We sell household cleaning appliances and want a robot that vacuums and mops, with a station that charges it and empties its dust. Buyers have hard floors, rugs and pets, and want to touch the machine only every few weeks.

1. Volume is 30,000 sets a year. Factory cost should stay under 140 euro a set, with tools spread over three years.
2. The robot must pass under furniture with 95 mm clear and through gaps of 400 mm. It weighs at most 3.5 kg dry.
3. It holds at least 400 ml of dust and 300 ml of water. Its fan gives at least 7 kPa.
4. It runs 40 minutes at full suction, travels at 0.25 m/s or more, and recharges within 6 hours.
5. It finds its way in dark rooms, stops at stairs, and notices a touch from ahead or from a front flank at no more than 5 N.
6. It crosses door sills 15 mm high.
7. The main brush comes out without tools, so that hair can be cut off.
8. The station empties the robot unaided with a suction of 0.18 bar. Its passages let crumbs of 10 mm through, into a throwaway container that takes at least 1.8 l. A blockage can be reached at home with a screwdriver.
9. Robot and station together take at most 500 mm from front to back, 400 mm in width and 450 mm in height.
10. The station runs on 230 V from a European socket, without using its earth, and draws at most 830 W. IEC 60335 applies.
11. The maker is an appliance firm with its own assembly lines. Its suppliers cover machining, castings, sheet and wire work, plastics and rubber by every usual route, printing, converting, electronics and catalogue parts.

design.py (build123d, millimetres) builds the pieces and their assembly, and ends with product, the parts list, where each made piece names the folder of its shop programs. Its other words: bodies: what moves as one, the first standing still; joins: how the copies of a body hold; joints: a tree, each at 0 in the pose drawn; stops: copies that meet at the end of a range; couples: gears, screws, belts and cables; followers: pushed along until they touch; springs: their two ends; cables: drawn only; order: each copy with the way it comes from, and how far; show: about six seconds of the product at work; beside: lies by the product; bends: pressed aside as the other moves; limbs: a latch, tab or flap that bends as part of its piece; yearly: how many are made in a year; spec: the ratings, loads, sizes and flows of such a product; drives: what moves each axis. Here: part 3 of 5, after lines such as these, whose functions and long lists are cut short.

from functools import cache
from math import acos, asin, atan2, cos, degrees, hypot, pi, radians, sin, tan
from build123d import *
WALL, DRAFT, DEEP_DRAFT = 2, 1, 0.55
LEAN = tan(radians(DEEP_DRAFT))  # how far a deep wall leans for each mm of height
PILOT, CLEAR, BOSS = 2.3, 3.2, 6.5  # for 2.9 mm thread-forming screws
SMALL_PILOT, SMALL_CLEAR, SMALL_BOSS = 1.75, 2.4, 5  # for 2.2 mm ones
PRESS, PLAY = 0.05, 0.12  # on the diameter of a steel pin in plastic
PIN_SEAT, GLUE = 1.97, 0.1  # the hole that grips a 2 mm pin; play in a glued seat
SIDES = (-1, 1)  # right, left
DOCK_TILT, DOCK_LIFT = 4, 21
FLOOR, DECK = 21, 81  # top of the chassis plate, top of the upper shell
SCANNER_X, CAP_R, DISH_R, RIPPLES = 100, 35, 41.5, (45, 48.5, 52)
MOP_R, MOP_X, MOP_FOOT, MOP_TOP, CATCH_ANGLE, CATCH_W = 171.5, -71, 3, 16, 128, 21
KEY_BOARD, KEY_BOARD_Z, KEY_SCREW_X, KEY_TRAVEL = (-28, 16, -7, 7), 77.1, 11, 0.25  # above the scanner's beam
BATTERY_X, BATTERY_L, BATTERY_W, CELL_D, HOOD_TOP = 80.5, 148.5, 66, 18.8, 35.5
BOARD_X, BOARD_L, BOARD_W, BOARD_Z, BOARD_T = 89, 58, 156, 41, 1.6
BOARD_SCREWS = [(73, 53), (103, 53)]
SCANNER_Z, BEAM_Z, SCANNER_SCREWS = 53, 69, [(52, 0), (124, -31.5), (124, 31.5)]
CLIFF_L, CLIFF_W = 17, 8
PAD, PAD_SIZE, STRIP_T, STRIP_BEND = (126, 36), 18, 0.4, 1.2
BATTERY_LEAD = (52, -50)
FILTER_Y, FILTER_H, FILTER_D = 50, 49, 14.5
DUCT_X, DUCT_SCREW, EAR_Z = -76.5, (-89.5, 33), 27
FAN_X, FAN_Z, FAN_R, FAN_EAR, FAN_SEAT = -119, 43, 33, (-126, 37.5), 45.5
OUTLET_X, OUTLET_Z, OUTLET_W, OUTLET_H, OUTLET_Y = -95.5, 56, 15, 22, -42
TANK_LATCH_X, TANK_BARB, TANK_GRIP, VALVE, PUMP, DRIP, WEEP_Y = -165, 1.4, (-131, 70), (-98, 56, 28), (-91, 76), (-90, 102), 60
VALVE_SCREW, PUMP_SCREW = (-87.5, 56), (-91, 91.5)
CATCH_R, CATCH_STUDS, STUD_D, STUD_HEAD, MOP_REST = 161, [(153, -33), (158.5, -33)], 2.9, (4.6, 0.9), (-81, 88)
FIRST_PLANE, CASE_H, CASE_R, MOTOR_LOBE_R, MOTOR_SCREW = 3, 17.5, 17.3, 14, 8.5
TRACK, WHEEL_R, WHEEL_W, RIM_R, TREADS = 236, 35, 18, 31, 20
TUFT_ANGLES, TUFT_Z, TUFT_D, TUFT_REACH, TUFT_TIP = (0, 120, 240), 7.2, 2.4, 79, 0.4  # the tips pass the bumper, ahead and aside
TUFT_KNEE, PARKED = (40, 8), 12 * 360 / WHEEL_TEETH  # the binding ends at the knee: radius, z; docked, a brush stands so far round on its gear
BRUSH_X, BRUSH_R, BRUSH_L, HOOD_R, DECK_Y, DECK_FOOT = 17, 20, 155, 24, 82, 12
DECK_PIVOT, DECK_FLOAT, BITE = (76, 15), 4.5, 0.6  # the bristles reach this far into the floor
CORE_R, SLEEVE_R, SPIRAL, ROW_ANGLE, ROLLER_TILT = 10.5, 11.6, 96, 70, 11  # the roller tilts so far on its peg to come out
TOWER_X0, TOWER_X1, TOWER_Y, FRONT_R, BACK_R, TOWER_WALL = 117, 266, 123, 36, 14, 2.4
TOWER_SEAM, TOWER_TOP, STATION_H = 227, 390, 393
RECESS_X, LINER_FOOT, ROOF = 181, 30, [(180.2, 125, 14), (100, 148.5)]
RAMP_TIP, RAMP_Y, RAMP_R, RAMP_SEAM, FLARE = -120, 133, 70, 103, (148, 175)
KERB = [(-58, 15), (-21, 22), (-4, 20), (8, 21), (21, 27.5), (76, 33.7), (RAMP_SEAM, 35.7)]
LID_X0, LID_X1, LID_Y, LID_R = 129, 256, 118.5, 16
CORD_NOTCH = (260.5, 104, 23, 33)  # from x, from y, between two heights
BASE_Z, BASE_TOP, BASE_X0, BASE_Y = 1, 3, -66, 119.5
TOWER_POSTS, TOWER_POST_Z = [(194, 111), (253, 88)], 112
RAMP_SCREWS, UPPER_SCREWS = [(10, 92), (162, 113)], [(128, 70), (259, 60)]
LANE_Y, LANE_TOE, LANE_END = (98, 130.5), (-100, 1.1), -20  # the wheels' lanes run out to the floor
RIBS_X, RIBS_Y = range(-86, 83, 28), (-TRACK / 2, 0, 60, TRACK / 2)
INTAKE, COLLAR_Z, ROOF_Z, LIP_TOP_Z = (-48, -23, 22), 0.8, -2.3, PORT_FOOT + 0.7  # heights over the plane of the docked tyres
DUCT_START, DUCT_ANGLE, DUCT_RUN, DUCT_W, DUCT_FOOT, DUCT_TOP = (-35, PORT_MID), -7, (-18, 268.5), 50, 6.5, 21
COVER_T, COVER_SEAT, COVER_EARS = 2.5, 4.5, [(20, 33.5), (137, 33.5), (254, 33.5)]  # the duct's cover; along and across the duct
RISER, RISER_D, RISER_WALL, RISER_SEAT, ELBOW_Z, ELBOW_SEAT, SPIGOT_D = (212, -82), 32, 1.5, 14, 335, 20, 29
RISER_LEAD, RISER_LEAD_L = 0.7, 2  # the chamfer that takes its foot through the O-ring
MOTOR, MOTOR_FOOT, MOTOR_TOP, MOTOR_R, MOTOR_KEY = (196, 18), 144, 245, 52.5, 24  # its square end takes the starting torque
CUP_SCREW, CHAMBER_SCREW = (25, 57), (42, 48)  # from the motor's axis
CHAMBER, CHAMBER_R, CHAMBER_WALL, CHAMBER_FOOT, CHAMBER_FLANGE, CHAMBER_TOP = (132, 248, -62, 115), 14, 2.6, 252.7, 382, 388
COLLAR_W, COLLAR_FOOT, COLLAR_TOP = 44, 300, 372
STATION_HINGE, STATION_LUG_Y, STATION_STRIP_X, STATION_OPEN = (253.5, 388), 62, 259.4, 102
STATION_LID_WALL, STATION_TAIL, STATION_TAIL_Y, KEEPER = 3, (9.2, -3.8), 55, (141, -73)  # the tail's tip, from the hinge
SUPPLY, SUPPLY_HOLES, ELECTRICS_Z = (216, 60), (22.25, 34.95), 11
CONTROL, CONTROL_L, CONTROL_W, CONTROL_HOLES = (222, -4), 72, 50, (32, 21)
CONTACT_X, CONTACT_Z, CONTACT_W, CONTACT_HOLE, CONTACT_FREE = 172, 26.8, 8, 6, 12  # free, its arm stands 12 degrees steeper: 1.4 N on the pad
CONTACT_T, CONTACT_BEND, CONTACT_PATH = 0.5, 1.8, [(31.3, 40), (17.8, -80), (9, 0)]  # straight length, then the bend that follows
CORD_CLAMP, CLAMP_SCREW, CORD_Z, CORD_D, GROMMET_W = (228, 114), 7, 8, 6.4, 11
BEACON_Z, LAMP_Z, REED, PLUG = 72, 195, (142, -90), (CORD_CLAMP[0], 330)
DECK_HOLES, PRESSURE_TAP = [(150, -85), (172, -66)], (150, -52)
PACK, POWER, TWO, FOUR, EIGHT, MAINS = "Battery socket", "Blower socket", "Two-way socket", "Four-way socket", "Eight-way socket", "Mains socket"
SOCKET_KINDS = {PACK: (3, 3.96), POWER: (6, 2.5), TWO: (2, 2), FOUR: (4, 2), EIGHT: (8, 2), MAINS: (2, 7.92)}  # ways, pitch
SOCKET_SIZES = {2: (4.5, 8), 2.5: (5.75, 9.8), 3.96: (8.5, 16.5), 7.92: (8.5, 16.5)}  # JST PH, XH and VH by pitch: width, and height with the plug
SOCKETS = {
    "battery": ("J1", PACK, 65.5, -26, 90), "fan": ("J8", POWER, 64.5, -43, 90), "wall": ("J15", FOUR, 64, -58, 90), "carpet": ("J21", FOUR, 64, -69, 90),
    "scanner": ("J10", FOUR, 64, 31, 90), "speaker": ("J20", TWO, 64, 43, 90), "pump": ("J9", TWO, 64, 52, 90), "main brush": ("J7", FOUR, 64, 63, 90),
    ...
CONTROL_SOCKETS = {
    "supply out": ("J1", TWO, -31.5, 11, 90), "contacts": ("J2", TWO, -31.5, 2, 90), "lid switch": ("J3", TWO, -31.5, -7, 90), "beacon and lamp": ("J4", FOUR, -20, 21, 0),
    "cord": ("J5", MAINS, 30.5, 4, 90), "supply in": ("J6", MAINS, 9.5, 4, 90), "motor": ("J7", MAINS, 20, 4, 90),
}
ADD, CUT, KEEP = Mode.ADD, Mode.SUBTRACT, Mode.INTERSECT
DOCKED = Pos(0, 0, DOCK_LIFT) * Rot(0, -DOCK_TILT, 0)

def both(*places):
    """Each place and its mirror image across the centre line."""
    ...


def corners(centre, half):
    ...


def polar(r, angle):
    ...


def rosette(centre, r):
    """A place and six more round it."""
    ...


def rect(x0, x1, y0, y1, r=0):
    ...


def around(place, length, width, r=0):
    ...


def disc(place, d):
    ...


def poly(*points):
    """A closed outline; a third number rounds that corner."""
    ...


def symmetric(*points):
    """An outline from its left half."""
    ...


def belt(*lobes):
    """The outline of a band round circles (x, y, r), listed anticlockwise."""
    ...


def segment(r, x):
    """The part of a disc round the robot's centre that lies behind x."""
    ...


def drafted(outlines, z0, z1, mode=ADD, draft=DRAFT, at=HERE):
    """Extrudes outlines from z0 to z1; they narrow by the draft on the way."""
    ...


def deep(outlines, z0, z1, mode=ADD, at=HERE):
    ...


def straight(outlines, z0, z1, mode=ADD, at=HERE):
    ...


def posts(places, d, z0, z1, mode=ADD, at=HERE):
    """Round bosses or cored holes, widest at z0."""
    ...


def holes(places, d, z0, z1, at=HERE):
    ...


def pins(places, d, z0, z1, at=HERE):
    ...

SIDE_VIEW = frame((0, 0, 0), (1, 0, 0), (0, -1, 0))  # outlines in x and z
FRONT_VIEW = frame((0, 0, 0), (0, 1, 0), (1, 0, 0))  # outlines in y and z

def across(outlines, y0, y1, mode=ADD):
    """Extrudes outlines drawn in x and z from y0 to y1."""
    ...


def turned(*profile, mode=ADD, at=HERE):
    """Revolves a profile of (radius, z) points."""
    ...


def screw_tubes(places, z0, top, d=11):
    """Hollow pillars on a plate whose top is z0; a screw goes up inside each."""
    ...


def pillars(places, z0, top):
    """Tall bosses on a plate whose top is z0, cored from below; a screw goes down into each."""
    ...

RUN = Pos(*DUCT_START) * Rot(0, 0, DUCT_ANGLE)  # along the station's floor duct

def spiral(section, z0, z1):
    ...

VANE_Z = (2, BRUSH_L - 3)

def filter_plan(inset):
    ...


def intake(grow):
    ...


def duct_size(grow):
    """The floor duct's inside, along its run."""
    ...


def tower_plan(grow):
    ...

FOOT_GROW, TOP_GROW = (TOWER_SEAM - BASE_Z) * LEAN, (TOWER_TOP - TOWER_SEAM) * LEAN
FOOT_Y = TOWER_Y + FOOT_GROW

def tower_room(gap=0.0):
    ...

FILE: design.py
def make_upper_tower():
    ledge = TOWER_SEAM + TOWER_WALL
    with BuildPart() as tower:
        deep(tower_plan(TOP_GROW), TOWER_TOP, TOWER_SEAM)
        chamfer(tower.edges().group_by(Axis.Z)[0] + tower.edges().group_by(Axis.Z)[-1], 0.7)
        deep(tower_plan(TOP_GROW - TOWER_WALL), TOWER_TOP, ledge, CUT)
        straight(rect(TOWER_X0 + 17, TOWER_X1 - 11, -113, 113, 12), TOWER_SEAM, ledge, CUT)
        holes(both(*UPPER_SCREWS), CLEAR, TOWER_SEAM, ledge)
    return tower.part


def ramp_height(x):
    """The face on which the docked robot's wheels stand."""
    return DOCK_LIFT + x * tan(radians(DOCK_TILT))


def lane_height(x):
    toe_x, toe_z = LANE_TOE
    return toe_z + (x - toe_x) * (ramp_height(LANE_END) - toe_z) / (LANE_END - toe_x)


def ramp_block(inset):
    """The ramp's outside, or with an inset the room under it."""
    y, end, step = RAMP_Y - inset, RECESS_X - 0.6 - inset, TOWER_WALL + 0.5
    seam, narrow = RAMP_SEAM - 0.3 - inset, FOOT_Y - step - inset
    with BuildPart() as block:
        across(poly(*[(x, z - inset) for x, z in ((RAMP_TIP - 1, -3), (RAMP_TIP - 1, 2.6), (-58, 15.6), (LANE_END, ramp_height(LANE_END)), (190, ramp_height(190)), (190, -3))]), -140, 140)
        # Raised beds either side of the caster's lane, which carry the contacts
        drafted([rect(110 + inset, 260, s * (10 + inset), s * (104 - inset), 28 - inset) for s in SIDES], -1 - inset, 5.5 - inset, draft=20, at=DOCKED)
        # The intake's rim, and the sunken lanes on which the tyres meet the ramp at 13 degrees
        drafted(rect(*intake(15 - inset)), -4.5 - inset, 0.3 - inset, draft=20, at=DOCKED)
        for s in SIDES:
            with BuildPart(mode=CUT):
                across(poly(*[(x, z - inset) for x, z in ((RAMP_TIP - 5, LANE_TOE[1]), LANE_TOE, (LANE_END, ramp_height(LANE_END)), (LANE_END, 25), (RAMP_TIP - 5, 25))]), -140, 140)
                drafted(rect(-140, 0, s * (LANE_Y[0] - inset), s * (LANE_Y[1] + inset)), 25, -3, KEEP, 4)
        for s in () if inset else SIDES:
            with BuildPart():  # kerb
                across(poly((KERB[0][0], 10), *KERB, (RAMP_SEAM, 10)), s * 125, s * 140)
                deep(rect(-70, 110, s * (y - 3.6), s * 145), 10, 40, KEEP)
            with BuildPart():  # curved fin that steers the nose in
                across(poly((128, 25), (128, 33), (150, 35.5, 40), (182, 61), (182, 25)), s * 100, s * 115)
                drafted(rect(120, 190, s * 106.5, s * 109.7), 29, 62, KEEP)
        with BuildPart(mode=KEEP):
            deep([symmetric((RAMP_TIP + inset, y, RAMP_R - inset), (seam, y)), symmetric((0, y - step), (FLARE[0], y - step), (FLARE[1], narrow - 1)), rect(0, end, -narrow, narrow)], 0, 65)
    return block.part


def ramp_arch():
    """Base plate, duct and wires pass under the ramp's end."""
    return rect(FLARE[1] + 1, 190, -BASE_Y - 0.4, BASE_Y + 0.4)


RAMP_BOSSES = [(x, y, round(ramp_height(x) - 12)) for x, y in RAMP_SCREWS]


def base_plan(grow):
    back, wide, y = TOWER_X1 + FOOT_GROW - TOWER_WALL - 0.3 + grow, FOOT_Y - TOWER_WALL - 0.3 + grow, BASE_Y + grow
    return symmetric((BASE_X0 - grow, y, 12 + grow), (RECESS_X, y), (RECESS_X + 4, wide), (back, wide, BACK_R + grow))


def ramp_room():
    """Ribs stand in it on the floor, the base plate and the duct, so that the ramp bears a foot"""
    with BuildPart() as ribs:
        deep([rect(x - 1, x + 1, -140, 140) for x in RIBS_X] + [rect(RIBS_X[0], RAMP_SEAM, y - 1, y + 1) for y in RIBS_Y], 30, 0)
        deep(base_plan(0.5), 0, BASE_TOP, CUT)
        deep(rect(*duct_size(6.9)), 0, DUCT_FOOT + 1.3, CUT, RUN)
        deep(rect(*duct_size(WALL + 0.6)), 0, DUCT_TOP + 0.1, CUT, RUN)
    with BuildPart() as room:
        add(ramp_block(2.2))
        add(ribs.part, mode=CUT)
    return room.part


def make_ramp():
    with BuildPart() as ramp:
        add(ramp_block(0))
        for s in SIDES:  # a chock behind each tyre, and a rest under the mop, so that a full tank can't lift the pads
            straight(poly((-19, -0.5), (-7, -0.5), (-9.3, 1.2), (-12, 1.2)), -s * (TRACK / 2 - 10.5), -s * (TRACK / 2 + 9.5), at=DOCKED * SIDE_VIEW)
            with BuildPart():
                across(poly((-106, 4.5), (-84, ramp_height(-84)), (-40, ramp_height(-40)), (-40, 4.5)), s * 80, s * 100)
                drafted(rect(-110, -30, s * MOP_REST[1] - 1.6, s * MOP_REST[1] + 1.6), 4, 20, KEEP)
        drafted([rect(-18, 40, s * (TRACK / 2 - 12.4), s * (TRACK / 2 - 9.5)) for s in SIDES], -0.5, 3, draft=8, at=DOCKED)  # wheel guides
        add(ramp_room(), mode=CUT)
        for x in range(-78, -24, 6):  # treads
            drafted([rect(x - 1, x + 1, s * 104, s * 126) for s in SIDES], lane_height(x) + 2, lane_height(x) - 0.5, CUT, 5)
        for x, boss_y, z in RAMP_BOSSES:
            posts(both((x, boss_y)), BOSS, z + 10.6, z)
            posts(both((x, boss_y)), PILOT + 0.1, z, z + 9, CUT)
        posts(both((CONTACT_X - CONTACT_HOLE, PAD[1])), BOSS, 37, CONTACT_Z + CONTACT_T)
        posts(both((CONTACT_X - CONTACT_HOLE, PAD[1])), PILOT + 0.1, CONTACT_Z + CONTACT_T, 37, CUT)
        drafted(ramp_arch(), 0, LINER_FOOT - 0.5, CUT)
        drafted(rect(*intake(3.6)), 21, 12, CUT)
        drafted([rect(115, 138, s * PAD[1] - 5, s * PAD[1] + 5) for s in SIDES], 40, 28, CUT)
    return ramp.part


ELECTRICS_SCREWS = corners(SUPPLY, SUPPLY_HOLES) + corners(CONTROL, CONTROL_HOLES)
CLAMP_SCREWS = [(CORD_CLAMP[0] + s * CLAMP_SCREW, CORD_CLAMP[1]) for s in SIDES]
CLAMP_Z = CORD_Z + CORD_D / 2


# ======== Station, inside

def duct_ears(grow):
    return [around((x, y - (3 if y > 0 else -3)), 8 + 2 * grow, 14 + 2 * grow, 3.5 + grow) for x, y in both(*COVER_EARS)]


def make_base_plate():
    notch_x, notch_y, _, notch_top = CORD_NOTCH
    with BuildPart() as base:
        straight([base_plan(0), rect(CORD_CLAMP[0] - GROMMET_W / 2 + 0.3, CORD_CLAMP[0] + GROMMET_W / 2 - 0.3, BASE_Y, FOOT_Y)], BASE_Z, BASE_TOP)
        # The duct's plinth with a rim that locates its weld; under it the seat of the duct's cover
        drafted([rect(*duct_size(6.3)), *duct_ears(2.3)], BASE_TOP, DUCT_FOOT, at=RUN)
        straight(rect(*duct_size(WALL + 1.4)), DUCT_FOOT, DUCT_FOOT + 1, at=RUN)
        straight(rect(*duct_size(WALL + 0.1)), DUCT_FOOT, DUCT_FOOT + 1, CUT, RUN)
        drafted([rect(*duct_size(4.3)), *duct_ears(0.3)], BASE_Z, COVER_SEAT, CUT, at=RUN)
        straight(rect(*duct_size(0)), COVER_SEAT, DUCT_FOOT, CUT, RUN)
        posts(both(*COVER_EARS), SMALL_BOSS, DUCT_FOOT, COVER_SEAT + 7, at=RUN)
        posts(both(*COVER_EARS), SMALL_PILOT + 0.05, COVER_SEAT, COVER_SEAT + 5.6, CUT, RUN)
        # A closed pocket behind each of the tower's notches shuts off the mains parts, and drains to the floor
        for s in SIDES:
            with BuildPart():
                drafted(rect(notch_x - 4, 280, s * (notch_y - 4), s * 140), BASE_TOP, notch_top + 4)
                add(tower_room(0.3), mode=KEEP)
                straight(base_plan(0), BASE_TOP, notch_top + 4, KEEP)
            drafted(rect(notch_x - 2, 280, s * (notch_y - 2), s * 140), BASE_Z, notch_top + 2, CUT)
        screw_tubes(both(*TOWER_POSTS), BASE_TOP, TOWER_POST_Z, 14.5)
        for x, y, z in RAMP_BOSSES:
            screw_tubes(both((x, y)), BASE_TOP, z, 10.4)
        for places, top in ((ELECTRICS_SCREWS, ELECTRICS_Z), (CLAMP_SCREWS, CLAMP_Z)):
            posts(places, BOSS, BASE_TOP, top)
            posts(places, PILOT + 0.1, top, BASE_TOP - 0.8, CUT)
        straight(around(CORD_CLAMP, 2 * CLAMP_SCREW - 6, WALL), BASE_TOP, CORD_Z - CORD_D / 2)
    return base.part


def make_duct_cover():
    """The duct's clear floor; it unscrews to let a clog out."""
    with BuildPart() as cover:
        straight([rect(*duct_size(4)), *duct_ears(0)], BASE_Z, BASE_Z + COVER_T)
        pins(both(*COVER_EARS), 7, BASE_Z + COVER_T, COVER_SEAT)
        holes(both(*COVER_EARS), 4.8, BASE_Z, BASE_Z + 1.8)
        holes(both(*COVER_EARS), SMALL_CLEAR, BASE_Z, COVER_SEAT)
    return cover.part


def duct_block(inset):
    """Its roof rises with the ramp's underside, and then runs level."""
    with BuildPart() as block:
        drafted(rect(*duct_size(WALL - inset)), DUCT_FOOT, DUCT_TOP - inset, at=RUN)
        straight(rect(-100, 100, -120, 0), ROOF_Z - inset, 20, CUT, DOCKED)
    return block.part


def make_floor_duct():
    """An upturned tray, 50 wide and 9.5 to 15.5 high inside, with a collar for the lip and a socket for the riser and its O-ring."""
    r, mouth, middle = RISER_D / 2, DUCT_TOP + RISER_SEAT, (INTAKE[0] + INTAKE[1]) / 2
    under_lip = Pos((DOCKED * Pos(middle, 0, (ROOF_Z + COLLAR_Z) / 2)).position.X - middle, 0, 0)
    with BuildPart() as duct:
        add(duct_block(0))
        with BuildPart():
            drafted(rect(*intake(1.9)), 13, 22, at=under_lip)
            straight(rect(*intake(6)), ROOF_Z - 1, COLLAR_Z, KEEP, DOCKED)
        posts([RISER], RISER_D + 7.4, DUCT_TOP, mouth + 1.5)
        add(duct_block(WALL), mode=CUT)
        drafted(rect(*intake(0.1)), 11, 22, CUT, at=under_lip)
        turned((0, DUCT_TOP), (r + 0.16, DUCT_TOP), (r + 0.3, mouth - 3), (r + 1.6, mouth - 3), (r + 1.65, mouth + 0.8), (r + 2.3, mouth + 1.5), (0, mouth + 1.5), mode=CUT, at=Pos(*RISER))
        holes([RISER], RISER_D - 2 * RISER_WALL, DUCT_TOP - WALL, DUCT_TOP)
    return duct.part


def make_intake_lip():
    """Stretched over the duct's collar. Its flared rim is pressed down by the robot's port, and the suction presses it tighter."""
    with BuildPart() as lip:
        for grows, mode in (((2.8, 2.8, 5.8), ADD), ((1.5, 1.5, 4.7), CUT)):
            loft([Pos(0, 0, z) * rect(*intake(grow)).face() for grow, z in zip(grows, (ROOF_Z, COLLAR_Z, LIP_TOP_Z))], ruled=True, mode=mode)
    return lip.part


RISER_L = ELBOW_Z - ELBOW_SEAT - DUCT_TOP
INLET_WALL = CHAMBER[2] + CHAMBER_WALL + (CHAMBER_TOP - ELBOW_Z) * LEAN  # inside of the bag chamber, where the elbow ends
SPIGOT_L, ELBOW_MOUTH = INLET_WALL - RISER[1], ELBOW_SEAT + 14


def make_riser():
    r = RISER_D / 2
    with BuildPart() as tube:
        turned((r - RISER_WALL, 0), (r - RISER_LEAD, 0), (r, RISER_LEAD_L), (r, RISER_L), (r - RISER_WALL, RISER_L))
    return tube.part


def elbow_bore(mode=ADD):
    r, mouth = RISER_D / 2, -ELBOW_MOUTH
    turned((0, mouth), (r + 0.7, mouth), (r + 0.17, mouth + 0.8), (r + 0.04, -ELBOW_SEAT), (r - 1, -ELBOW_SEAT), (r - 1.35, 15.5, 11), (0, 15.5), mode=mode, at=FRONT_VIEW)


def make_elbow():
    """Its socket, into which the riser is cemented, points along -x, its spigot along y."""
    r, mouth = RISER_D / 2 + 1.9, -ELBOW_MOUTH
    with BuildPart() as elbow:
        turned((0, mouth), (r + 0.1, mouth), (r - 0.6, 17.8, 13), (0, 17.8), at=FRONT_VIEW)
        across(disc((0, 0), SPIGOT_D), 0, SPIGOT_L)
        elbow_bore(CUT)
        posts([(0, 0)], SPIGOT_D - 3.2, -SPIGOT_L, 0, CUT, SIDE_VIEW)
    return elbow.part


def motor_flange(z):
    straight(around((0, 0), 116, 130, 14), z, z + WALL)
    holes(corners((0, 0), CUP_SCREW), CLEAR, z, z + WALL)


def make_motor_cup():
    r, floor, step = MOTOR_R + 4.4, MOTOR_FOOT - 4, 208
    with BuildPart() as cup:
        motor_flange(TOWER_SEAM)
        turned((0, floor - WALL), (37.3, floor - WALL), (38, step - WALL), (r - 0.25, step - WALL), (r, TOWER_SEAM), (0, TOWER_SEAM))
        turned((0, floor), (35.3, floor), (36, step), (r - 2.25, step), (r - 2, TOWER_SEAM + WALL), (0, TOWER_SEAM + WALL), mode=CUT)
        drafted(around((0, 0), MOTOR_KEY + 13.6, MOTOR_KEY + 13.6, 7.8), floor, floor + 6)
        drafted(around((0, 0), MOTOR_KEY + 9.8, MOTOR_KEY + 9.8, 6), floor + 6, floor, CUT)
        holes([polar(28, 45 * k + 22.5) for k in range(1, 7)], 12, floor - WALL, floor)
        straight(around((27, 0), 12, 20, 3), floor - WALL, floor, CUT)  # passes the motor's plug
        holes([polar(46.5, 30 * k) for k in range(12)], 12, step - WALL, step)
    return cup.part


def make_motor_cap():
    r, foot, top = MOTOR_R + 2.55, TOWER_SEAM + WALL, MOTOR_TOP + 5
    with BuildPart() as cap:
        motor_flange(foot)
        posts([(0, 0)], 2 * r + 4.2, foot + WALL, top)
        pillars(corners((0, 0), CHAMBER_SCREW), foot + WALL, CHAMBER_FOOT)
        posts([(0, 0)], 2 * r + 0.3, foot, top - WALL, CUT)
        holes([(0, 0)], 48, top - WALL, top)
    return cap.part


def make_motor_ring():
    with BuildPart() as ring:
        turned((40, 0), (MOTOR_R, 0), (MOTOR_R + 0.1, -7), (MOTOR_R + 2.6, -7), (MOTOR_R + 2.5, 3.4), (40.1, 3.4))
    return ring.part


def make_motor_foot():
    with BuildPart() as foot:
        drafted(around((0, 0), MOTOR_KEY + 10, MOTOR_KEY + 10, 6), 6, -4)
        drafted(around((0, 0), MOTOR_KEY, MOTOR_KEY, 4), 6, 0, CUT)
    return foot.part


def chamber_plan(inset):
    x0, x1, y0, y1 = CHAMBER
    return rect(x0 + inset, x1 - inset, y0 + inset, y1 - inset, CHAMBER_R - inset)


def chamber_room():
    with BuildPart() as room:
        deep(chamber_plan(CHAMBER_WALL), CHAMBER_TOP, CHAMBER_FLOOR)
    return room.part


COLLAR_Y, CHAMBER_FLOOR = INLET_WALL + 4.2, CHAMBER_FOOT + CHAMBER_WALL
CHAMBER_SCREWS = corners(MOTOR, CHAMBER_SCREW)


def tail_window():
    """The lid's tail swings through it, and stops on the chamber's rear wall."""
    y = STATION_TAIL_Y + 0.6
    with BuildPart() as window:
        drafted([rect(CHAMBER[1] - 1.5, TOWER_X1 - 3, -y, y), rect(STATION_STRIP_X - 2.5, TOWER_X1 - 3, -104, 104)], CHAMBER_FLANGE - WALL, CHAMBER_TOP)
    return window.part

def make_bag_chamber():
    """Hangs its flange in the tower's mouth and carries the lid."""
    floor, under, (hinge_x, hinge_z) = CHAMBER_FLOOR, CHAMBER_FLANGE - WALL, STATION_HINGE
    mouth = tower_plan(TOP_GROW - TOWER_WALL - 0.3)
    with BuildPart() as chamber:
        deep(chamber_plan(0), CHAMBER_TOP, CHAMBER_FOOT)
        straight(mouth, under, CHAMBER_FLANGE)
        with BuildPart():  # the strip behind the lid
            drafted(mouth, CHAMBER_FLANGE, TOWER_TOP)
            drafted(rect(STATION_STRIP_X, 280, -130, 130), CHAMBER_FLANGE, TOWER_TOP, KEEP)
        with BuildPart(mode=CUT):
            add(tail_window())
            deep(chamber_plan(0), CHAMBER_TOP, CHAMBER_FOOT, CUT)
        for s in SIDES:
            with BuildPart():
                across([belt((hinge_x, hinge_z, 2.3), (hinge_x, under, 2.45)), rect(CHAMBER[1] - 1, hinge_x, under, CHAMBER_TOP - 1.5)], s * (STATION_LUG_Y - 3), s * (STATION_LUG_Y + 3))
                drafted(around((hinge_x, s * STATION_LUG_Y), 20, 5), CHAMBER_FLANGE, TOWER_TOP + 1, KEEP)
            across(disc(STATION_HINGE, PIN_SEAT), s * (STATION_LUG_Y - 3), s * (STATION_LUG_Y + 3), CUT)
        add(chamber_room(), mode=CUT)
        # Rails and rest for the bag's collar, ribs that keep the bag off the floor
        for s in SIDES:
            x = RISER[0] + s * COLLAR_W / 2
            deep(poly((x - s * 0.2, COLLAR_Y - 5.7), (x + s * 3.2, COLLAR_Y - 5.7), (x + s * 3.2, COLLAR_Y + 6), (x - s * 5, COLLAR_Y + 6), (x - s * 5, COLLAR_Y + 2.4), (x - s * 0.2, COLLAR_Y + 2.4)), floor, COLLAR_TOP - 12)
        deep(rect(RISER[0] - 1.2, RISER[0] + 1.2, COLLAR_Y - 5, COLLAR_Y + 4), floor, COLLAR_FOOT)
        drafted([around((MOTOR[0] + s * 33, MOTOR[1]), 1.6, 66) for s in SIDES] + [around((MOTOR[0], MOTOR[1] + s * 33), 40, 1.6) for s in SIDES], floor, floor + 7)
        holes(rosette(MOTOR, 9.8) + [tuple(Vector(MOTOR) + polar(19, 15 + 30 * k)) for k in range(12)], 8, CHAMBER_FOOT, floor)  # too small for a finger
        holes(CHAMBER_SCREWS, CLEAR, CHAMBER_FOOT, floor)
        across(disc((RISER[0], ELBOW_Z), SPIGOT_D + 0.1), CHAMBER[2] - 1, INLET_WALL + 0.5, CUT)
        posts([PRESSURE_TAP], 3.4, CHAMBER_FOOT, CHAMBER_FOOT - 6)
        posts([PRESSURE_TAP], 1.6, floor, CHAMBER_FOOT - 6, CUT)
        pins([REED], 9, under - 1, under)
        holes([REED], 6 + GLUE, under - 1, CHAMBER_FLANGE)
    return chamber.part


def station_lid_plan(inset):
    return symmetric((LID_X0 + inset, LID_Y - inset, LID_R - inset), (LID_X1 - inset, LID_Y - inset, 10 - inset))


def make_station_lid():
    under, (hinge_x, hinge_z), lug = STATION_H - STATION_LID_WALL, STATION_HINGE, STATION_LUG_Y
    tip, low, back = hinge_x + STATION_TAIL[0], hinge_z + STATION_TAIL[1], LID_X1 - 0.2
    with BuildPart() as lid:
        drafted(station_lid_plan(0), CHAMBER_FLANGE, STATION_H)
        chamfer(lid.edges().group_by(Axis.Z)[-1], 0.8)
        drafted(station_lid_plan(1.8), CHAMBER_FLANGE, under, CUT)
        across(poly((hinge_x - 12, CHAMBER_FLANGE), (hinge_x - 3, under), (LID_X1 + 1, under), (LID_X1 + 1, CHAMBER_FLANGE)), -130, 130, CUT)
        across(poly((hinge_x - 0.1, under), (hinge_x, low), (tip, low), (tip, low + 2.4), (back + 0.1, low + 2.4), (back, under)), -STATION_TAIL_Y, STATION_TAIL_Y)
        for s in SIDES:  # a fork round each lug
            straight(rect(hinge_x - 3, LID_X1, s * (lug - 2.8), s * (lug + 2.8)), under, under + 1, CUT)
            with BuildPart():
                across(poly((hinge_x - 2.6, under), (hinge_x - 2.5, low, 2), (back - 0.1, low), (back, under)), s * 40, s * 80)
                drafted([rect(240, 270, s * (lug - 9), s * (lug - 2.8)), rect(240, 270, s * (lug + 2.8), s * (lug + 7.5))], under, CHAMBER_FLANGE, KEEP)
            across(disc(STATION_HINGE, 2 + PLAY), s * (lug - 8.1), s * (lug + 8), CUT)
        for place, d, z, high in ((REED, 6, CHAMBER_FLANGE + 2, 2), (KEEPER, 10, CHAMBER_FLANGE + 1.05, 3)):  # the magnets' seats
            posts([place], d + 3, under, z)
            posts([place], d - 1.4, z, under, CUT)
            holes([place], d + GLUE, z, z + high)
    return lid.part


def make_cord_clamp():
    with BuildPart() as clamp:
        straight(around((0, 0), 7, 2 * CLAMP_SCREW + 7, 3), 0, 2.5)
        straight([around((s * 2.4, 0), 1, CORD_D - 0.6) for s in SIDES], -1, 0)
        holes(both((0, CLAMP_SCREW)), CLEAR, 0, 2.5)
    return clamp.part


def make_cord_grommet():
    """Fills the tower's slot round the cord, with its flange inside; drawn with its z outward."""
    half = CORD_Z - BASE_TOP
    with BuildPart() as grommet:
        straight(rect(-GROMMET_W / 2 - 2, GROMMET_W / 2 + 2, -half, half + 2, 0.5), -WALL, 0)
        straight(around((0, 0), GROMMET_W, 2 * half, 0.5), 0, TOWER_WALL + 0.5)
        holes([(0, 0)], CORD_D, -WALL, TOWER_WALL + 0.5)
    return grommet.part


def make_charging_contact():
    """A leaf with a crest that presses on the robot's pad."""
    r, t = CONTACT_BEND, CONTACT_T
    at, heading, lead, under, over = Vector(0, t / 2), 0, 0, [(0, 0)], [(0, t)]
    for length, bend in CONTACT_PATH:
        trail = (r + t / 2) * tan(radians(abs(bend) / 2))
        at += Vector(*polar(lead + length + trail, heading))
        normal = Vector(*polar(t / 2 / cos(radians(bend / 2)), heading + bend / 2 + 90))
        for edge, s in ((under, -1), (over, 1)):
            edge.append((*tuple(at + normal * s)[:2], *([r if s * bend > 0 else r + t] if bend else [])))
        heading, lead = heading + bend, trail
    with BuildPart() as leaf:
        across(poly(*under, *over[::-1]), -CONTACT_W / 2, CONTACT_W / 2)
        holes([(CONTACT_HOLE, 0)], CLEAR, 0, t)
    return leaf.part


# ======== Circuit boards

def bare_board(outline, screws, d, sockets=()):
    """With the holes of its screws and of its heavy sockets' pins."""
    with BuildPart() as board:
        straight(outline, 0, BOARD_T)
        holes(screws, d, 0, BOARD_T)
        for _, kind, x, y, _ in (socket for socket in sockets if socket[1] in (PACK, MAINS)):
            ways, pitch = SOCKET_KINDS[kind]
            holes([(x, y + (k - (ways - 1) / 2) * pitch) for k in range(ways)], 1.7, 0, BOARD_T)
    return board.part


def make_main_board():
    return bare_board(around((BOARD_X, 0), BOARD_L, BOARD_W, 2), both(*BOARD_SCREWS), SMALL_CLEAR, SOCKETS.values())


def make_key_board():
    return bare_board(rect(*KEY_BOARD, 2), [(s * KEY_SCREW_X, 0) for s in SIDES], SMALL_CLEAR)


def make_control_board():
    return bare_board(around((0, 0), CONTROL_L, CONTROL_W, 2), corners((0, 0), CONTROL_HOLES), CLEAR, CONTROL_SOCKETS.values())


# ======== Bought parts

def pan_screw(d, length, head, high, point):
    with BuildPart() as screw:
        turned((0, -length), (d / 2 - point, -length), (d / 2, 2 * point - length), (d / 2, 0), (head / 2, 0), (head / 2, high * 0.55), (head / 3, high), (0, high))
        straight([around((0, 0), 0.5 * head, 0.6), around((0, 0), 0.6, 0.5 * head)], high * 0.5, high, CUT)
    return screw.part


def make_screw():
    return pan_screw(2.9, 9.5, 5.5, 2.4, 1.15)


def make_long_screw():
    return pan_screw(2.9, 13, 5.5, 2.4, 1.15)


def make_frame_screw():
    return pan_screw(2.9, 32, 5.5, 2.4, 1.15)


def make_small_screw():
    return pan_screw(2.2, 6.5, 4.2, 1.8, 0.9)


def make_motor_screw():
    return pan_screw(2.5, 5, 5, 2.1, 0.2)


def dowel(d, length):
    with BuildPart() as pin:
        pins([(0, 0)], d, 0, length)
        chamfer(pin.edges().filter_by(GeomType.CIRCLE), d / 10)
    return pin.part


def ring(bore, d, high):
    """A washer, or one ring of a ball bearing."""
    with BuildPart() as part:
        pins([(0, 0)], d, 0, high)
        holes([(0, 0)], bore, 0, high)
    return part.part


def puck(d, high):
    with BuildPart() as part:
        pins([(0, 0)], d, 0, high)
    return part.part


def make_foot():
    with BuildPart() as foot:
        turned((0, 0), (8, 0), (6.75, -BASE_Z), (0, -BASE_Z))
    return foot.part


def motor_can(d, length, boss, boss_h, shaft, screw):
    """Its face lies on z = 0, its screws along y."""
    with BuildPart() as can:
        turned((0, -length), (d / 2 - 0.5, -length), (d / 2 - 0.5, 5.5 - length), (d / 2, 5.5 - length), (d / 2, 0, 0.9), (boss / 2, 0), (boss / 2, boss_h), (0, boss_h))
        holes([(0, 0)], shaft + 0.04, -3, boss_h)
        holes(both((0, screw)), 2.5, -5, 0)
    return can.part


WHEEL_MOTOR_L, SIDE_MOTOR_L, BRUSH_MOTOR_L = 36, 18, 37.8


def make_wheel_motor():
    """With the encoder under its end cap."""
    return motor_can(24.4, WHEEL_MOTOR_L, 6.4, 1.5, 2, MOTOR_SCREW)


def make_side_motor():
    return motor_can(24.4, SIDE_MOTOR_L, 6.4, 1.5, 2, MOTOR_SCREW)


def make_brush_motor():
    with BuildPart() as motor:
        add(motor_can(27.7, BRUSH_MOTOR_L, 10, 2, 2.3, 8))
        pins([(0, 0)], 10, -BRUSH_MOTOR_L - 2.5, -BRUSH_MOTOR_L)
        straight([around(p, 2.8, 0.4) for p in both((0, 9.1))], -BRUSH_MOTOR_L - 5, -BRUSH_MOTOR_L)
    return motor.part


def motor_shaft(d, length):
    with BuildPart() as shaft:
        turned((0, -2.9), (d / 2, -2.9), (d / 2, length - 0.2), (d / 2 - 0.2, length), (0, length))
    return shaft.part


def socket(ways, pitch):
    """A keyed header with its plug in it; the heavy ones have a latch."""
    (width, high), length, latch = SOCKET_SIZES[pitch], (ways - 1) * pitch + (4.9 if pitch == 2.5 else 3.9), 1.5 if pitch > 3 else 0.15
    with BuildPart() as header:
        straight(around((0, 0), length, width), 0, 0.7 * high)
        straight([around((0, 0), length - 0.4, width - 1.1), rect(-length / 4, length / 4, 0, width / 2 + latch)], 0.7 * high, high)
    return header.part


def plug_top(kind):
    return SOCKET_SIZES[SOCKET_KINDS[kind][1]][1]


def make_battery():
    """Eight 18650 cells side by side in a sleeve, with their protection board and its socket."""
    plug = socket(*SOCKET_KINDS[PACK])
    with BuildPart() as pack:
        straight(rect(-BATTERY_L / 2, BATTERY_L / 2, 0, CELL_D, CELL_D / 2 - 0.1), -BATTERY_W / 2, BATTERY_W / 2, at=FRONT_VIEW)
        add(Pos(BATTERY_LEAD[0] - BATTERY_X, BATTERY_LEAD[1], CELL_D) * Rot(0, 0, -90) * plug)
    return pack.part


def make_scanner():
    ears = [(x - SCANNER_X, y) for x, y in SCANNER_SCREWS]
    with BuildPart() as base:
        straight([belt((0, 0, 12), (*p, 4)) for p in ears], 0, WALL)
        straight([disc((0, 0), 70), disc((-33, 0), 20)], 0, 10)
        holes(ears, CLEAR, 0, WALL)
        holes([(0, 0)], 20.1, 4, 10)
    return base.part


def make_scanner_head():
    with BuildPart() as head:
        turned((0, 4.1), (10, 4.1), (10, 10.3), (31, 10.3), (31, 25.5, 1.5), (0, 25.5))
        holes([(s * 10, BEAM_Z - SCANNER_Z) for s in SIDES], 9, 27, 32, FRONT_VIEW)
    return head.part


def make_blower():
    top, x, z = 26, OUTLET_X - FAN_X, OUTLET_Z - FAN_Z
    outlet = lambda inset: around((x, z), OUTLET_W - 2 * inset, OUTLET_H - 2 * inset, 2 - inset)
    ears = both((FAN_EAR[0] - FAN_X, FAN_EAR[1]))
    with BuildPart() as scroll:
        turned((0, 0), (FAN_R, 0, 2), (FAN_R, top, 2), (20, top), (20, top + 7), (0, top + 7))
        across(outlet(0), OUTLET_Y - 12, 0)
        straight([belt((0, 0, 12), (*p, 4.5)) for p in ears], FAN_SEAT - FAN_Z, FAN_SEAT - FAN_Z + 3)
        turned((0, 0), (13, 0), (13, 1.5), (FAN_R - 1.5, 1.5), (FAN_R - 1.5, top - 1.5), (2.02, top - 1.5), (2.02, top + 4), (0, top + 4), mode=CUT)
        across(outlet(1.2), OUTLET_Y - 12, 0, CUT)
        holes(ears, CLEAR, 0, 8)
    return scroll.part


def impeller(r, z0, z1, shaft, end):
    """A back plate at z1 with blades toward z0."""
    back = 1 if z1 > z0 else -1
    with BuildPart() as rotor:
        pins([(0, 0)], 2 * r, z1 - back, z1)
        straight([Rot(0, 0, 40 * k) * Pos(0.42 * r, 0, 0) * Rot(0, 0, 50) * rect(0, 0.66 * r, -0.4, 0.4) for k in range(9)], z0, z1 - back)
        pins([(0, 0)], shaft, z1, end)
    return rotor.part


def make_blower_impeller():
    return impeller(25, 3, 23, 4, 29.9)


def make_station_motor():
    """Through-flow motor; z = 0 is its foot."""
    top = MOTOR_TOP - MOTOR_FOOT
    with BuildPart() as motor:
        straight(around((0, 0), MOTOR_KEY, MOTOR_KEY, 4), 0, 6)
        turned((0, 6), (32, 6, 3), (32, top - 33), (MOTOR_R, top - 33), (MOTOR_R, top, 1), (0, top))
        turned((0, top), (18, top), (18, top - 1), (MOTOR_R - 1, top - 1), (MOTOR_R - 1, top - 30), (4.02, top - 30), (4.02, 63), (19.5, 63), (19.5, 9), (4.02, 9), (4.02, 4), (0, 4), mode=CUT)
        holes([polar(42, 45 * k) for k in range(8)], 15, top - 33, top - 30)
    return motor.part


def make_station_impeller():
    top = MOTOR_TOP - MOTOR_FOOT
    with BuildPart() as rotor:
        add(impeller(46, top - 3, top - 14, 8, 4.1))
        turned((0, 10), (12, 10), (12, 24), (19, 28), (19, 62), (0, 62))
    return rotor.part


PUMP_H, PUMP_NOZZLES = 34, [(-5, 3), (5, -3)]


def ear(body, screw):
    place = screw[0] - body[0], screw[1] - body[1]
    straight(belt((0, 0, 4), (*place, 3)), EAR_Z - FLOOR, EAR_Z - FLOOR + WALL)
    holes([place], SMALL_CLEAR, EAR_Z - FLOOR, EAR_Z - FLOOR + WALL)


def make_pump():
    with BuildPart() as pump:
        pins([(0, 0)], 21, 0, PUMP_H - 4)
        pins(PUMP_NOZZLES, 3.2, PUMP_H - 4, PUMP_H)
        ear(PUMP, PUMP_SCREW)
    return pump.part


def make_check_valve():
    z = VALVE[2] - FLOOR
    with BuildPart() as valve:
        straight(around((0, 0), 12, 11), 0, 13)
        pins([(3, 0)], 3.2, 13, 17)
        ear(VALVE, VALVE_SCREW)
        holes([(0, z)], 6.05, -6, 1, FRONT_VIEW)
        holes([(0, z)], 1.6, 1, 3, FRONT_VIEW)
        holes([(3, 0)], 1.5, z - 1, 17)
    return valve.part


def make_duckbill():
    """Keeps the tank shut while it is out; the pump's suction opens it."""
    with BuildPart() as valve:
        turned((0, -0.8), (2.5, -0.8), (2.5, 0), (1.65, 0), (1.65, 2), (1.4, 2), (1.4, 6), (0, 6))
        turned((0, -0.8), (0.9, -0.8), (0.9, 2.4), (0, 2.4), mode=CUT)
        across([poly((s * 1.5, 2.6), (s * 1.5, 6), (s * 0.3, 6)) for s in SIDES], -2, 2, CUT)
    return valve.part


def make_o_ring():
    with BuildPart() as seal:
        Torus(RISER_D / 2 + 1, 1)
    return seal.part


def sensor(length, width, high, *lenses):
    """A potted module that looks along x; lenses are (y, z, diameter)."""
    with BuildPart() as module:
        straight(around((0, 0), length, width), 0, high)
        for y, z, d in lenses:
            holes([(y, z)], d, length / 2 - 1, length / 2, FRONT_VIEW)
    return module.part


def make_cliff_sensor():
    with BuildPart() as module:
        straight(around((0, 0), CLIFF_W, CLIFF_L), 0, 7.5)
        holes(both((0, 4)), 5, 0, 1)
    return module.part


def make_interrupter():
    """A light fork that hangs under the front frame."""
    with BuildPart() as fork:
        straight(around((-1, 0), 6, 10), -6.5, 0)
        straight(around((-1, 0), 6, 3), -6.5, -2.2, CUT)
        pins([(0, 0)], 3.5 - GLUE, 0, WALL)
    return fork.part


def make_lamp():
    with BuildPart() as lamp:
        turned((0, -4), (3.2, -4), (3.2, 0), (2.5, 0), (2.5, TOWER_WALL), (0, TOWER_WALL + 0.2))
    return lamp.part


def make_fine_filter():
    with BuildPart() as pack:
        straight(filter_plan(1.65), 0, FILTER_D - 4.8)
        across([poly((x - 1.2, 0), (x + 1.2, 0), (x, 8)) for x in range(-44, 45, 4)], 4, FILTER_H - 4, CUT)
    return pack.part


def make_tuft():
    """Lies along x from the hub's centre; its bound root clears the ramp's kerb, and its tip presses on the floor."""
    section = lambda x, z, w, h: Pos(x, 0, z) * FRONT_VIEW * around((0, 0), w, h, min(w, h) / 2 - 0.05).face()
    with BuildPart() as tuft:
        loft([section(19, TUFT_Z, 2.5, 2.5), section(*TUFT_KNEE, 4, 1.3), section(TUFT_REACH, TUFT_TIP, 6, 1.3)], ruled=True)
        pins([(0, TUFT_Z)], TUFT_D, 6, 19, FRONT_VIEW)
    return tuft.part


def make_bristle_row():
    with BuildPart() as row:
        spiral(Rot(0, 0, ROW_ANGLE) * symmetric((SLEEVE_R + 0.33, 1.65), (SLEEVE_R + 0.9, 1.65), (SLEEVE_R + 3, 0.8), (BRUSH_R + BITE, 0.8)), *VANE_Z)
    return row.part


def make_mop_cloth():
    with BuildPart() as cloth:
        straight(segment(MOP_R - 5.5, MOP_X - 4), 0, MOP_FOOT)
    return cloth.part


def make_dust_bag():
    x0, x1, _, y1 = CHAMBER
    inlet = lambda d: disc((RISER[0], ELBOW_Z), d)
    plan = lambda inset: rect(x0 + 4 + inset, x1 - 4 - inset, COLLAR_Y + 7 + inset, y1 - 4 - inset, 16 - inset)
    foot, top = CHAMBER_FLOOR + 7, CHAMBER_TOP - 1.5
    with BuildPart() as bag:
        straight(plan(0), foot, top)
        across(rect(RISER[0] - COLLAR_W / 2, RISER[0] + COLLAR_W / 2, COLLAR_FOOT, COLLAR_TOP, 3), COLLAR_Y, COLLAR_Y + 2.8)
        across(inlet(SPIGOT_D), COLLAR_Y + 1, COLLAR_Y + 8)
        straight(plan(0.8), foot + 0.8, top - 0.8, CUT)
        across(inlet(SPIGOT_D - 3), COLLAR_Y, COLLAR_Y + 9, CUT)
    return bag.part


# ======== Units from their data sheets

SINTERED_BUSH_FLANGED_BORE = 4  # shaft diameter
SINTERED_BUSH_FLANGED_OD = 8  # outside diameter
SINTERED_BUSH_FLANGED_L = 8  # length in all, flange included
SINTERED_BUSH_FLANGED_FLANGE = 12  # flange diameter
SINTERED_BUSH_FLANGED_T = 2  # flange thickness
SINTERED_BUSH_FLANGED_CH = 0.2  # chamfers


def make_sintered_bush_flanged_bush():
    with BuildPart() as bush:
        with Locations((0, 0, SINTERED_BUSH_FLANGED_T - SINTERED_BUSH_FLANGED_L)):
            Cylinder(SINTERED_BUSH_FLANGED_OD / 2, SINTERED_BUSH_FLANGED_L, align=(Align.CENTER, Align.CENTER, Align.MIN))
        Cylinder(SINTERED_BUSH_FLANGED_FLANGE / 2, SINTERED_BUSH_FLANGED_T, align=(Align.CENTER, Align.CENTER, Align.MIN))
        Cylinder(SINTERED_BUSH_FLANGED_BORE / 2, 3 * SINTERED_BUSH_FLANGED_L, mode=Mode.SUBTRACT)
        rims = bush.edges().filter_by(GeomType.CIRCLE).group_by(Axis.Z)
        chamfer(rims[0] + rims[-1], SINTERED_BUSH_FLANGED_CH)
    return bush.part


SUB_MICROSWITCH_L = 12.8  # case length
SUB_MICROSWITCH_H = 6.5  # case height
SUB_MICROSWITCH_T = 5.8  # case thickness
SUB_MICROSWITCH_BELOW = 1.5  # mounting holes above the case's foot
SUB_MICROSWITCH_PITCH = 6.5  # between the mounting holes
SUB_MICROSWITCH_HOLE = 2  # mounting hole
SUB_MICROSWITCH_PX = -1.5  # plunger from the middle, along x
SUB_MICROSWITCH_PD = 1.6  # plunger diameter
SUB_MICROSWITCH_TX = [-5.08, 0, 5.08]  # terminals along x
SUB_MICROSWITCH_TERM_W = 1.2  # terminal width
SUB_MICROSWITCH_TERM_L = 3.5  # terminal length
SUB_MICROSWITCH_TERM_T = 0.5  # terminal thickness
SUB_MICROSWITCH_EYE = 0  # hole in the terminal, 0 for none
SUB_MICROSWITCH_FREE = 8.4  # actuator's top at rest, above the holes


def make_sub_microswitch_case():
    top = SUB_MICROSWITCH_H - SUB_MICROSWITCH_BELOW
    with BuildPart() as case:
        with Locations((0, top - SUB_MICROSWITCH_H / 2, SUB_MICROSWITCH_T / 2)):
            Box(SUB_MICROSWITCH_L, SUB_MICROSWITCH_H, SUB_MICROSWITCH_T)
        chamfer(case.edges().filter_by(Axis.Z), 0.4)
        with Locations((-SUB_MICROSWITCH_PITCH / 2, 0, SUB_MICROSWITCH_T / 2), (SUB_MICROSWITCH_PITCH / 2, 0, SUB_MICROSWITCH_T / 2)):
            Cylinder(SUB_MICROSWITCH_HOLE / 2, SUB_MICROSWITCH_T, mode=Mode.SUBTRACT)
        with Locations(Location((SUB_MICROSWITCH_PX, top - 2, SUB_MICROSWITCH_T / 2), (90, 0, 0))):
            Cylinder(SUB_MICROSWITCH_PD / 2 + 0.05, 4.4, mode=Mode.SUBTRACT)  # the plunger's guide
        with BuildSketch(Plane.XY.offset(SUB_MICROSWITCH_T - 1.2)):
            with Locations((0, top - SUB_MICROSWITCH_H / 2)):
                Rectangle(SUB_MICROSWITCH_L, SUB_MICROSWITCH_H)
                Rectangle(SUB_MICROSWITCH_L - 0.4, SUB_MICROSWITCH_H - 0.4, mode=Mode.SUBTRACT)
        extrude(amount=0.15, mode=Mode.SUBTRACT)  # joint of case and cover
    return case.part


def make_sub_microswitch_plunger():
    foot = SUB_MICROSWITCH_H - SUB_MICROSWITCH_BELOW - 1.2
    with BuildPart() as plunger:
        with Locations(Location((SUB_MICROSWITCH_PX, (SUB_MICROSWITCH_FREE + foot) / 2, SUB_MICROSWITCH_T / 2), (90, 0, 0))):
            Cylinder(SUB_MICROSWITCH_PD / 2, SUB_MICROSWITCH_FREE - foot)
        fillet(plunger.edges().group_by(Axis.Y)[-1], SUB_MICROSWITCH_PD / 5)
    return plunger.part


def make_sub_microswitch_terminals():
    with BuildPart() as tabs:
        with Locations(*[(x, -SUB_MICROSWITCH_BELOW - SUB_MICROSWITCH_TERM_L / 2, SUB_MICROSWITCH_T / 2) for x in SUB_MICROSWITCH_TX]):
            Box(SUB_MICROSWITCH_TERM_T, SUB_MICROSWITCH_TERM_L, SUB_MICROSWITCH_TERM_W)
        if SUB_MICROSWITCH_EYE:
            with Locations(*[Location((x, -SUB_MICROSWITCH_BELOW - SUB_MICROSWITCH_TERM_L + 2.2, SUB_MICROSWITCH_T / 2), (0, 90, 0)) for x in SUB_MICROSWITCH_TX]):
                Cylinder(SUB_MICROSWITCH_EYE / 2, 2, mode=Mode.SUBTRACT)
    return tabs.part


TACT_SWITCH_W = 6  # body, both ways
TACT_SWITCH_H = 5  # height of the button's top over the board
TACT_SWITCH_HB = 3.5  # height of the body over the board
TACT_SWITCH_BUTTON = 3.5  # button diameter
TACT_SWITCH_RIM = 5  # height of the button's round part; below H if a square head for a cap stands on it
TACT_SWITCH_SQ = 0.0  # side of the square head, 0 if none
TACT_SWITCH_PX = 8  # terminals apart along x, middle of hole or pad
TACT_SWITCH_PY = 4.5  # terminals apart along y
TACT_SWITCH_LEG = 0.7  # terminal width
TACT_SWITCH_PIN = 0  # terminal length below the board's top, 0 for surface mount
TACT_SWITCH_SPAN = 9  # width over the terminals


def make_tact_switch_body():
    side, pin = TACT_SWITCH_W / 2, TACT_SWITCH_PX / 2
    leg = [(side - 0.3, 1), (side - 0.3, 1.3), (side + 0.7, 1.3), (side + 0.7, 0.3), (TACT_SWITCH_SPAN / 2, 0.3), (TACT_SWITCH_SPAN / 2, 0), (side + 0.4, 0), (side + 0.4, 1)]
    if TACT_SWITCH_PIN:  # kinked, so that it holds in the board until it is soldered
        leg = [(side - 0.3, 1), (side - 0.3, 1.3), (pin + 0.15, 1.3), (pin + 0.15, 0), (TACT_SWITCH_SPAN / 2, -1), (pin + 0.15, -2), (pin + 0.1, -TACT_SWITCH_PIN),
               (pin - 0.1, -TACT_SWITCH_PIN), (pin - 0.15, -2), (TACT_SWITCH_SPAN / 2 - 0.3, -1), (pin - 0.15, 0), (pin - 0.15, 1)]
    with BuildPart() as body:
        with Locations((0, 0, (TACT_SWITCH_HB - 0.4) / 2)):
            Box(TACT_SWITCH_W, TACT_SWITCH_W, TACT_SWITCH_HB - 0.4)
        with Locations((0, 0, TACT_SWITCH_HB - 0.2)):
            Box(TACT_SWITCH_W - 0.3, TACT_SWITCH_W - 0.3, 0.4)  # the steel cover
        with Locations(*[(s * 0.38 * TACT_SWITCH_W, t * 0.38 * TACT_SWITCH_W, TACT_SWITCH_HB + 0.1) for s in (-1, 1) for t in (-1, 1)]):
            Cylinder(0.07 * TACT_SWITCH_W, 0.2)  # the pegs that rivet it on
        with Locations((0, 0, TACT_SWITCH_HB)):
            Cylinder(TACT_SWITCH_BUTTON / 2 + 0.1, 2.6, mode=Mode.SUBTRACT)
        for y in (-TACT_SWITCH_PY / 2, TACT_SWITCH_PY / 2):
            with BuildSketch(Plane.XZ.offset(y)):
                with BuildLine():
                    Polyline(*leg, close=True)
                make_face()
                mirror(about=Plane.YZ)
            extrude(amount=TACT_SWITCH_LEG / 2, both=True)
    return body.part


def make_tact_switch_button():
    with BuildPart() as button:
        with Locations((0, 0, TACT_SWITCH_HB - 0.8)):
            Cylinder(TACT_SWITCH_BUTTON / 2, TACT_SWITCH_RIM - TACT_SWITCH_HB + 0.8, align=(Align.CENTER, Align.CENTER, Align.MIN))
        chamfer(button.faces().sort_by(Axis.Z)[-1].edges(), 0.15)
        if TACT_SWITCH_SQ:
            with Locations((0, 0, (TACT_SWITCH_RIM + TACT_SWITCH_H) / 2)):
                Box(TACT_SWITCH_SQ, TACT_SWITCH_SQ, TACT_SWITCH_H - TACT_SWITCH_RIM)  # a cap presses onto it
    return button.part


SPEAKER_D = 28  # outside diameter
SPEAKER_H = 5  # depth over all
SPEAKER_RIM = 2  # width of the gasket on the rim
SPEAKER_RIM_H = 0.6  # gasket thickness
SPEAKER_TRAY = 2.6  # basket depth, rim to floor
SPEAKER_FLOOR = 22  # diameter of the basket's floor
SPEAKER_CUP = 13.5  # magnet cup diameter
SPEAKER_VENT = 2.2  # vents in the floor


def make_speaker_basket():
    a, b, g = SPEAKER_D / 2 - SPEAKER_RIM - 0.8, SPEAKER_FLOOR / 2, -SPEAKER_RIM_H
    with BuildPart() as basket:
        with BuildSketch(Plane.XZ):  # 0.5 mm sheet, pressed to a tray with a flat rim
            with BuildLine():
                Polyline((0, -SPEAKER_TRAY), (b, -SPEAKER_TRAY), (a, g), (SPEAKER_D / 2, g), (SPEAKER_D / 2, g - 0.5), (a + 0.5, g - 0.5), (b + 0.4, -SPEAKER_TRAY - 0.5), (0, -SPEAKER_TRAY - 0.5), close=True)
            make_face()
        revolve(axis=Axis.Z)
        with PolarLocations((SPEAKER_CUP + SPEAKER_FLOOR) / 4, 6):
            Cylinder(SPEAKER_VENT / 2, 100, mode=Mode.SUBTRACT)
        with Locations((0, 0, -SPEAKER_H)):
            Cylinder(SPEAKER_CUP / 2, SPEAKER_H - SPEAKER_TRAY, align=(Align.CENTER, Align.CENTER, Align.MIN))  # the magnet in its cup
        fillet(basket.edges().group_by(Axis.Z)[0], 0.5)
    return basket.part


def make_speaker_cone():
    a, g, c = SPEAKER_D / 2 - SPEAKER_RIM, -SPEAKER_RIM_H, SPEAKER_CUP * 0.36
    roll, low = 0.07 * SPEAKER_D, -SPEAKER_TRAY + 0.6
    with BuildPart() as cone:
        with BuildSketch(Plane.XZ):  # rim, roll, cone and dome: one curve drawn twice, 0.25 mm apart
            with BuildLine():
                for up in (0, 0.25):
                    Line((a - 0.02, g + up), (a - 0.8, g + up))
                    ThreePointArc((a - 0.8, g + up), (a - 0.8 - roll / 2, g + up + 0.1 * roll), (a - 0.8 - roll, g + up))
                    Line((a - 0.8 - roll, g + up), (c, low + up))
                    ThreePointArc((c, low + up), (c / 2, low + up + 0.19 * c), (0, low + up + 0.25 * c))
                Line((a - 0.02, g), (a - 0.02, g + 0.25))
                Line((0, low + 0.25 * c), (0, low + 0.25 * c + 0.25))
            make_face()
        revolve(axis=Axis.Z)
    return cone.part


def make_speaker_gasket():
    with BuildPart() as gasket:
        Cylinder(SPEAKER_D / 2, SPEAKER_RIM_H, align=(Align.CENTER, Align.CENTER, Align.MAX))
        Cylinder(SPEAKER_D / 2 - SPEAKER_RIM, SPEAKER_RIM_H, align=(Align.CENTER, Align.CENTER, Align.MAX), mode=Mode.SUBTRACT)
    return gasket.part


def make_speaker_terminals():
    wide = (SPEAKER_FLOOR - SPEAKER_CUP) / 2 - 0.6
    with BuildPart() as terminals:
        with Locations((0, -(SPEAKER_FLOOR + SPEAKER_CUP) / 4, -SPEAKER_TRAY - 0.5)):
            Box(SPEAKER_CUP * 0.38, wide, 0.6, align=(Align.CENTER, Align.CENTER, Align.MAX))
        with Locations((-SPEAKER_CUP * 0.1, -(SPEAKER_FLOOR + SPEAKER_CUP) / 4, -SPEAKER_TRAY - 1.1), (SPEAKER_CUP * 0.1, -(SPEAKER_FLOOR + SPEAKER_CUP) / 4, -SPEAKER_TRAY - 1.1)):
            Cylinder(min(wide, SPEAKER_CUP * 0.2) * 0.4, 0.2, align=(Align.CENTER, Align.CENTER, Align.MAX))  # solder
    return terminals.part


POWER_SUPPLY_OPEN_L = 76.2  # board length
POWER_SUPPLY_OPEN_W = 50.8  # board width
POWER_SUPPLY_OPEN_H = 25  # height above the board's underside
POWER_SUPPLY_OPEN_PX = 69.9  # between screw holes along the board
POWER_SUPPLY_OPEN_PY = 44.5  # between screw holes across
POWER_SUPPLY_OPEN_HOLE = 3.2  # screw hole


def make_power_supply_open_board():
    with BuildPart() as board:
        with Locations((0, 0, 0.8)):
            Box(POWER_SUPPLY_OPEN_L, POWER_SUPPLY_OPEN_W, 1.6)
        with GridLocations(POWER_SUPPLY_OPEN_PX, POWER_SUPPLY_OPEN_PY, 2, 2):
            with Locations((0, 0, 1.6)):
                Hole(POWER_SUPPLY_OPEN_HOLE / 2)
        with Locations((0.1 * POWER_SUPPLY_OPEN_L, 0, 0.8)):
            Box(1.5, 0.7 * POWER_SUPPLY_OPEN_W, 1.6, mode=Mode.SUBTRACT)  # slot under the transformer, between mains and output
    return board.part


def make_power_supply_open_wound_parts():
    tall = POWER_SUPPLY_OPEN_H - 1.6
    with BuildPart() as wound:
        with Locations((0.1 * POWER_SUPPLY_OPEN_L, 0.04 * POWER_SUPPLY_OPEN_W, 1.6 + tall / 2)):  # the transformer: winding, then core
            Box(0.2 * POWER_SUPPLY_OPEN_L, 0.56 * POWER_SUPPLY_OPEN_W, 0.8 * tall)
            Box(0.28 * POWER_SUPPLY_OPEN_L, 0.3 * POWER_SUPPLY_OPEN_W, tall)
        with Locations((-0.27 * POWER_SUPPLY_OPEN_L, -0.2 * POWER_SUPPLY_OPEN_W, 1.6 + 0.35 * tall)):  # the mains filter's choke
            Box(0.13 * POWER_SUPPLY_OPEN_L, 0.24 * POWER_SUPPLY_OPEN_W, 0.7 * tall)
    return wound.part


def make_power_supply_open_capacitors():
    tall = POWER_SUPPLY_OPEN_H - 1.6
    with BuildPart() as cans:
        with Locations((-0.16 * POWER_SUPPLY_OPEN_L, 0.2 * POWER_SUPPLY_OPEN_W, 1.6 + 0.47 * tall)):
            Cylinder(0.085 * POWER_SUPPLY_OPEN_L, 0.94 * tall)  # mains side
        with Locations((0.31 * POWER_SUPPLY_OPEN_L, 0.17 * POWER_SUPPLY_OPEN_W, 1.6 + 0.37 * tall), (0.31 * POWER_SUPPLY_OPEN_L, -0.17 * POWER_SUPPLY_OPEN_W, 1.6 + 0.37 * tall)):
            Cylinder(0.055 * POWER_SUPPLY_OPEN_L, 0.74 * tall)  # output side
        fillet(cans.faces().filter_by(Axis.Z).edges(), 0.6)
    return cans.part


def make_power_supply_open_connectors():
    with BuildPart() as plugs:
        for end in (-1, 1):
            with Locations((end * (POWER_SUPPLY_OPEN_L / 2 - 3.5), 0, 3.1)):
                Box(6, 12, 3)
            with Locations((end * (POWER_SUPPLY_OPEN_L / 2 - 6), 0, 7)):
                Box(1, 12, 6)  # the latch wall
            with Locations((end * (POWER_SUPPLY_OPEN_L / 2 - 3), -3.96, 7.5), (end * (POWER_SUPPLY_OPEN_L / 2 - 3), 3.96, 7.5)):
                Box(1.1, 1.1, 7)  # pins
    return plugs.part


PLUG_CEE_D = 38.5  # largest diameter
PLUG_CEE_NOSE = 36.8  # diameter of the part that enters the socket
PLUG_CEE_DEEP = 17.5  # how far it enters the socket's recess
PLUG_CEE_PIN = 4.8  # pin diameter
PLUG_CEE_PIN_L = 19  # pin length
PLUG_CEE_APART = 19  # pins, centre to centre
PLUG_CEE_EARTH_Y = 10  # hole for a French socket's earth pin, from the middle
PLUG_CEE_SLOT = 7.5  # width of the two channels for the socket's earth clips
PLUG_CEE_FLOOR = 7  # floor of those channels, from the middle; CEE 7/17 has them deep enough to take a French earth pin too
PLUG_CEE_STRIPS = 0  # earth contact strips
PLUG_CEE_BODY = 38  # length of the body behind its face
PLUG_CEE_GRIP = [22, 15]  # width and thickness at the cord's end
PLUG_CEE_SLEEVE = 24  # length of the bend relief
PLUG_CEE_RINGS = 5  # ribs of the bend relief
PLUG_CEE_SCREW = 0  # recess of the screw in the face, 0 if moulded
PLUG_CEE_CORD = 6.4  # cord diameter (rewireable: the hole for it)
PLUG_CEE_SHOWN = 60  # length of cord drawn; make it longer to lay the cord
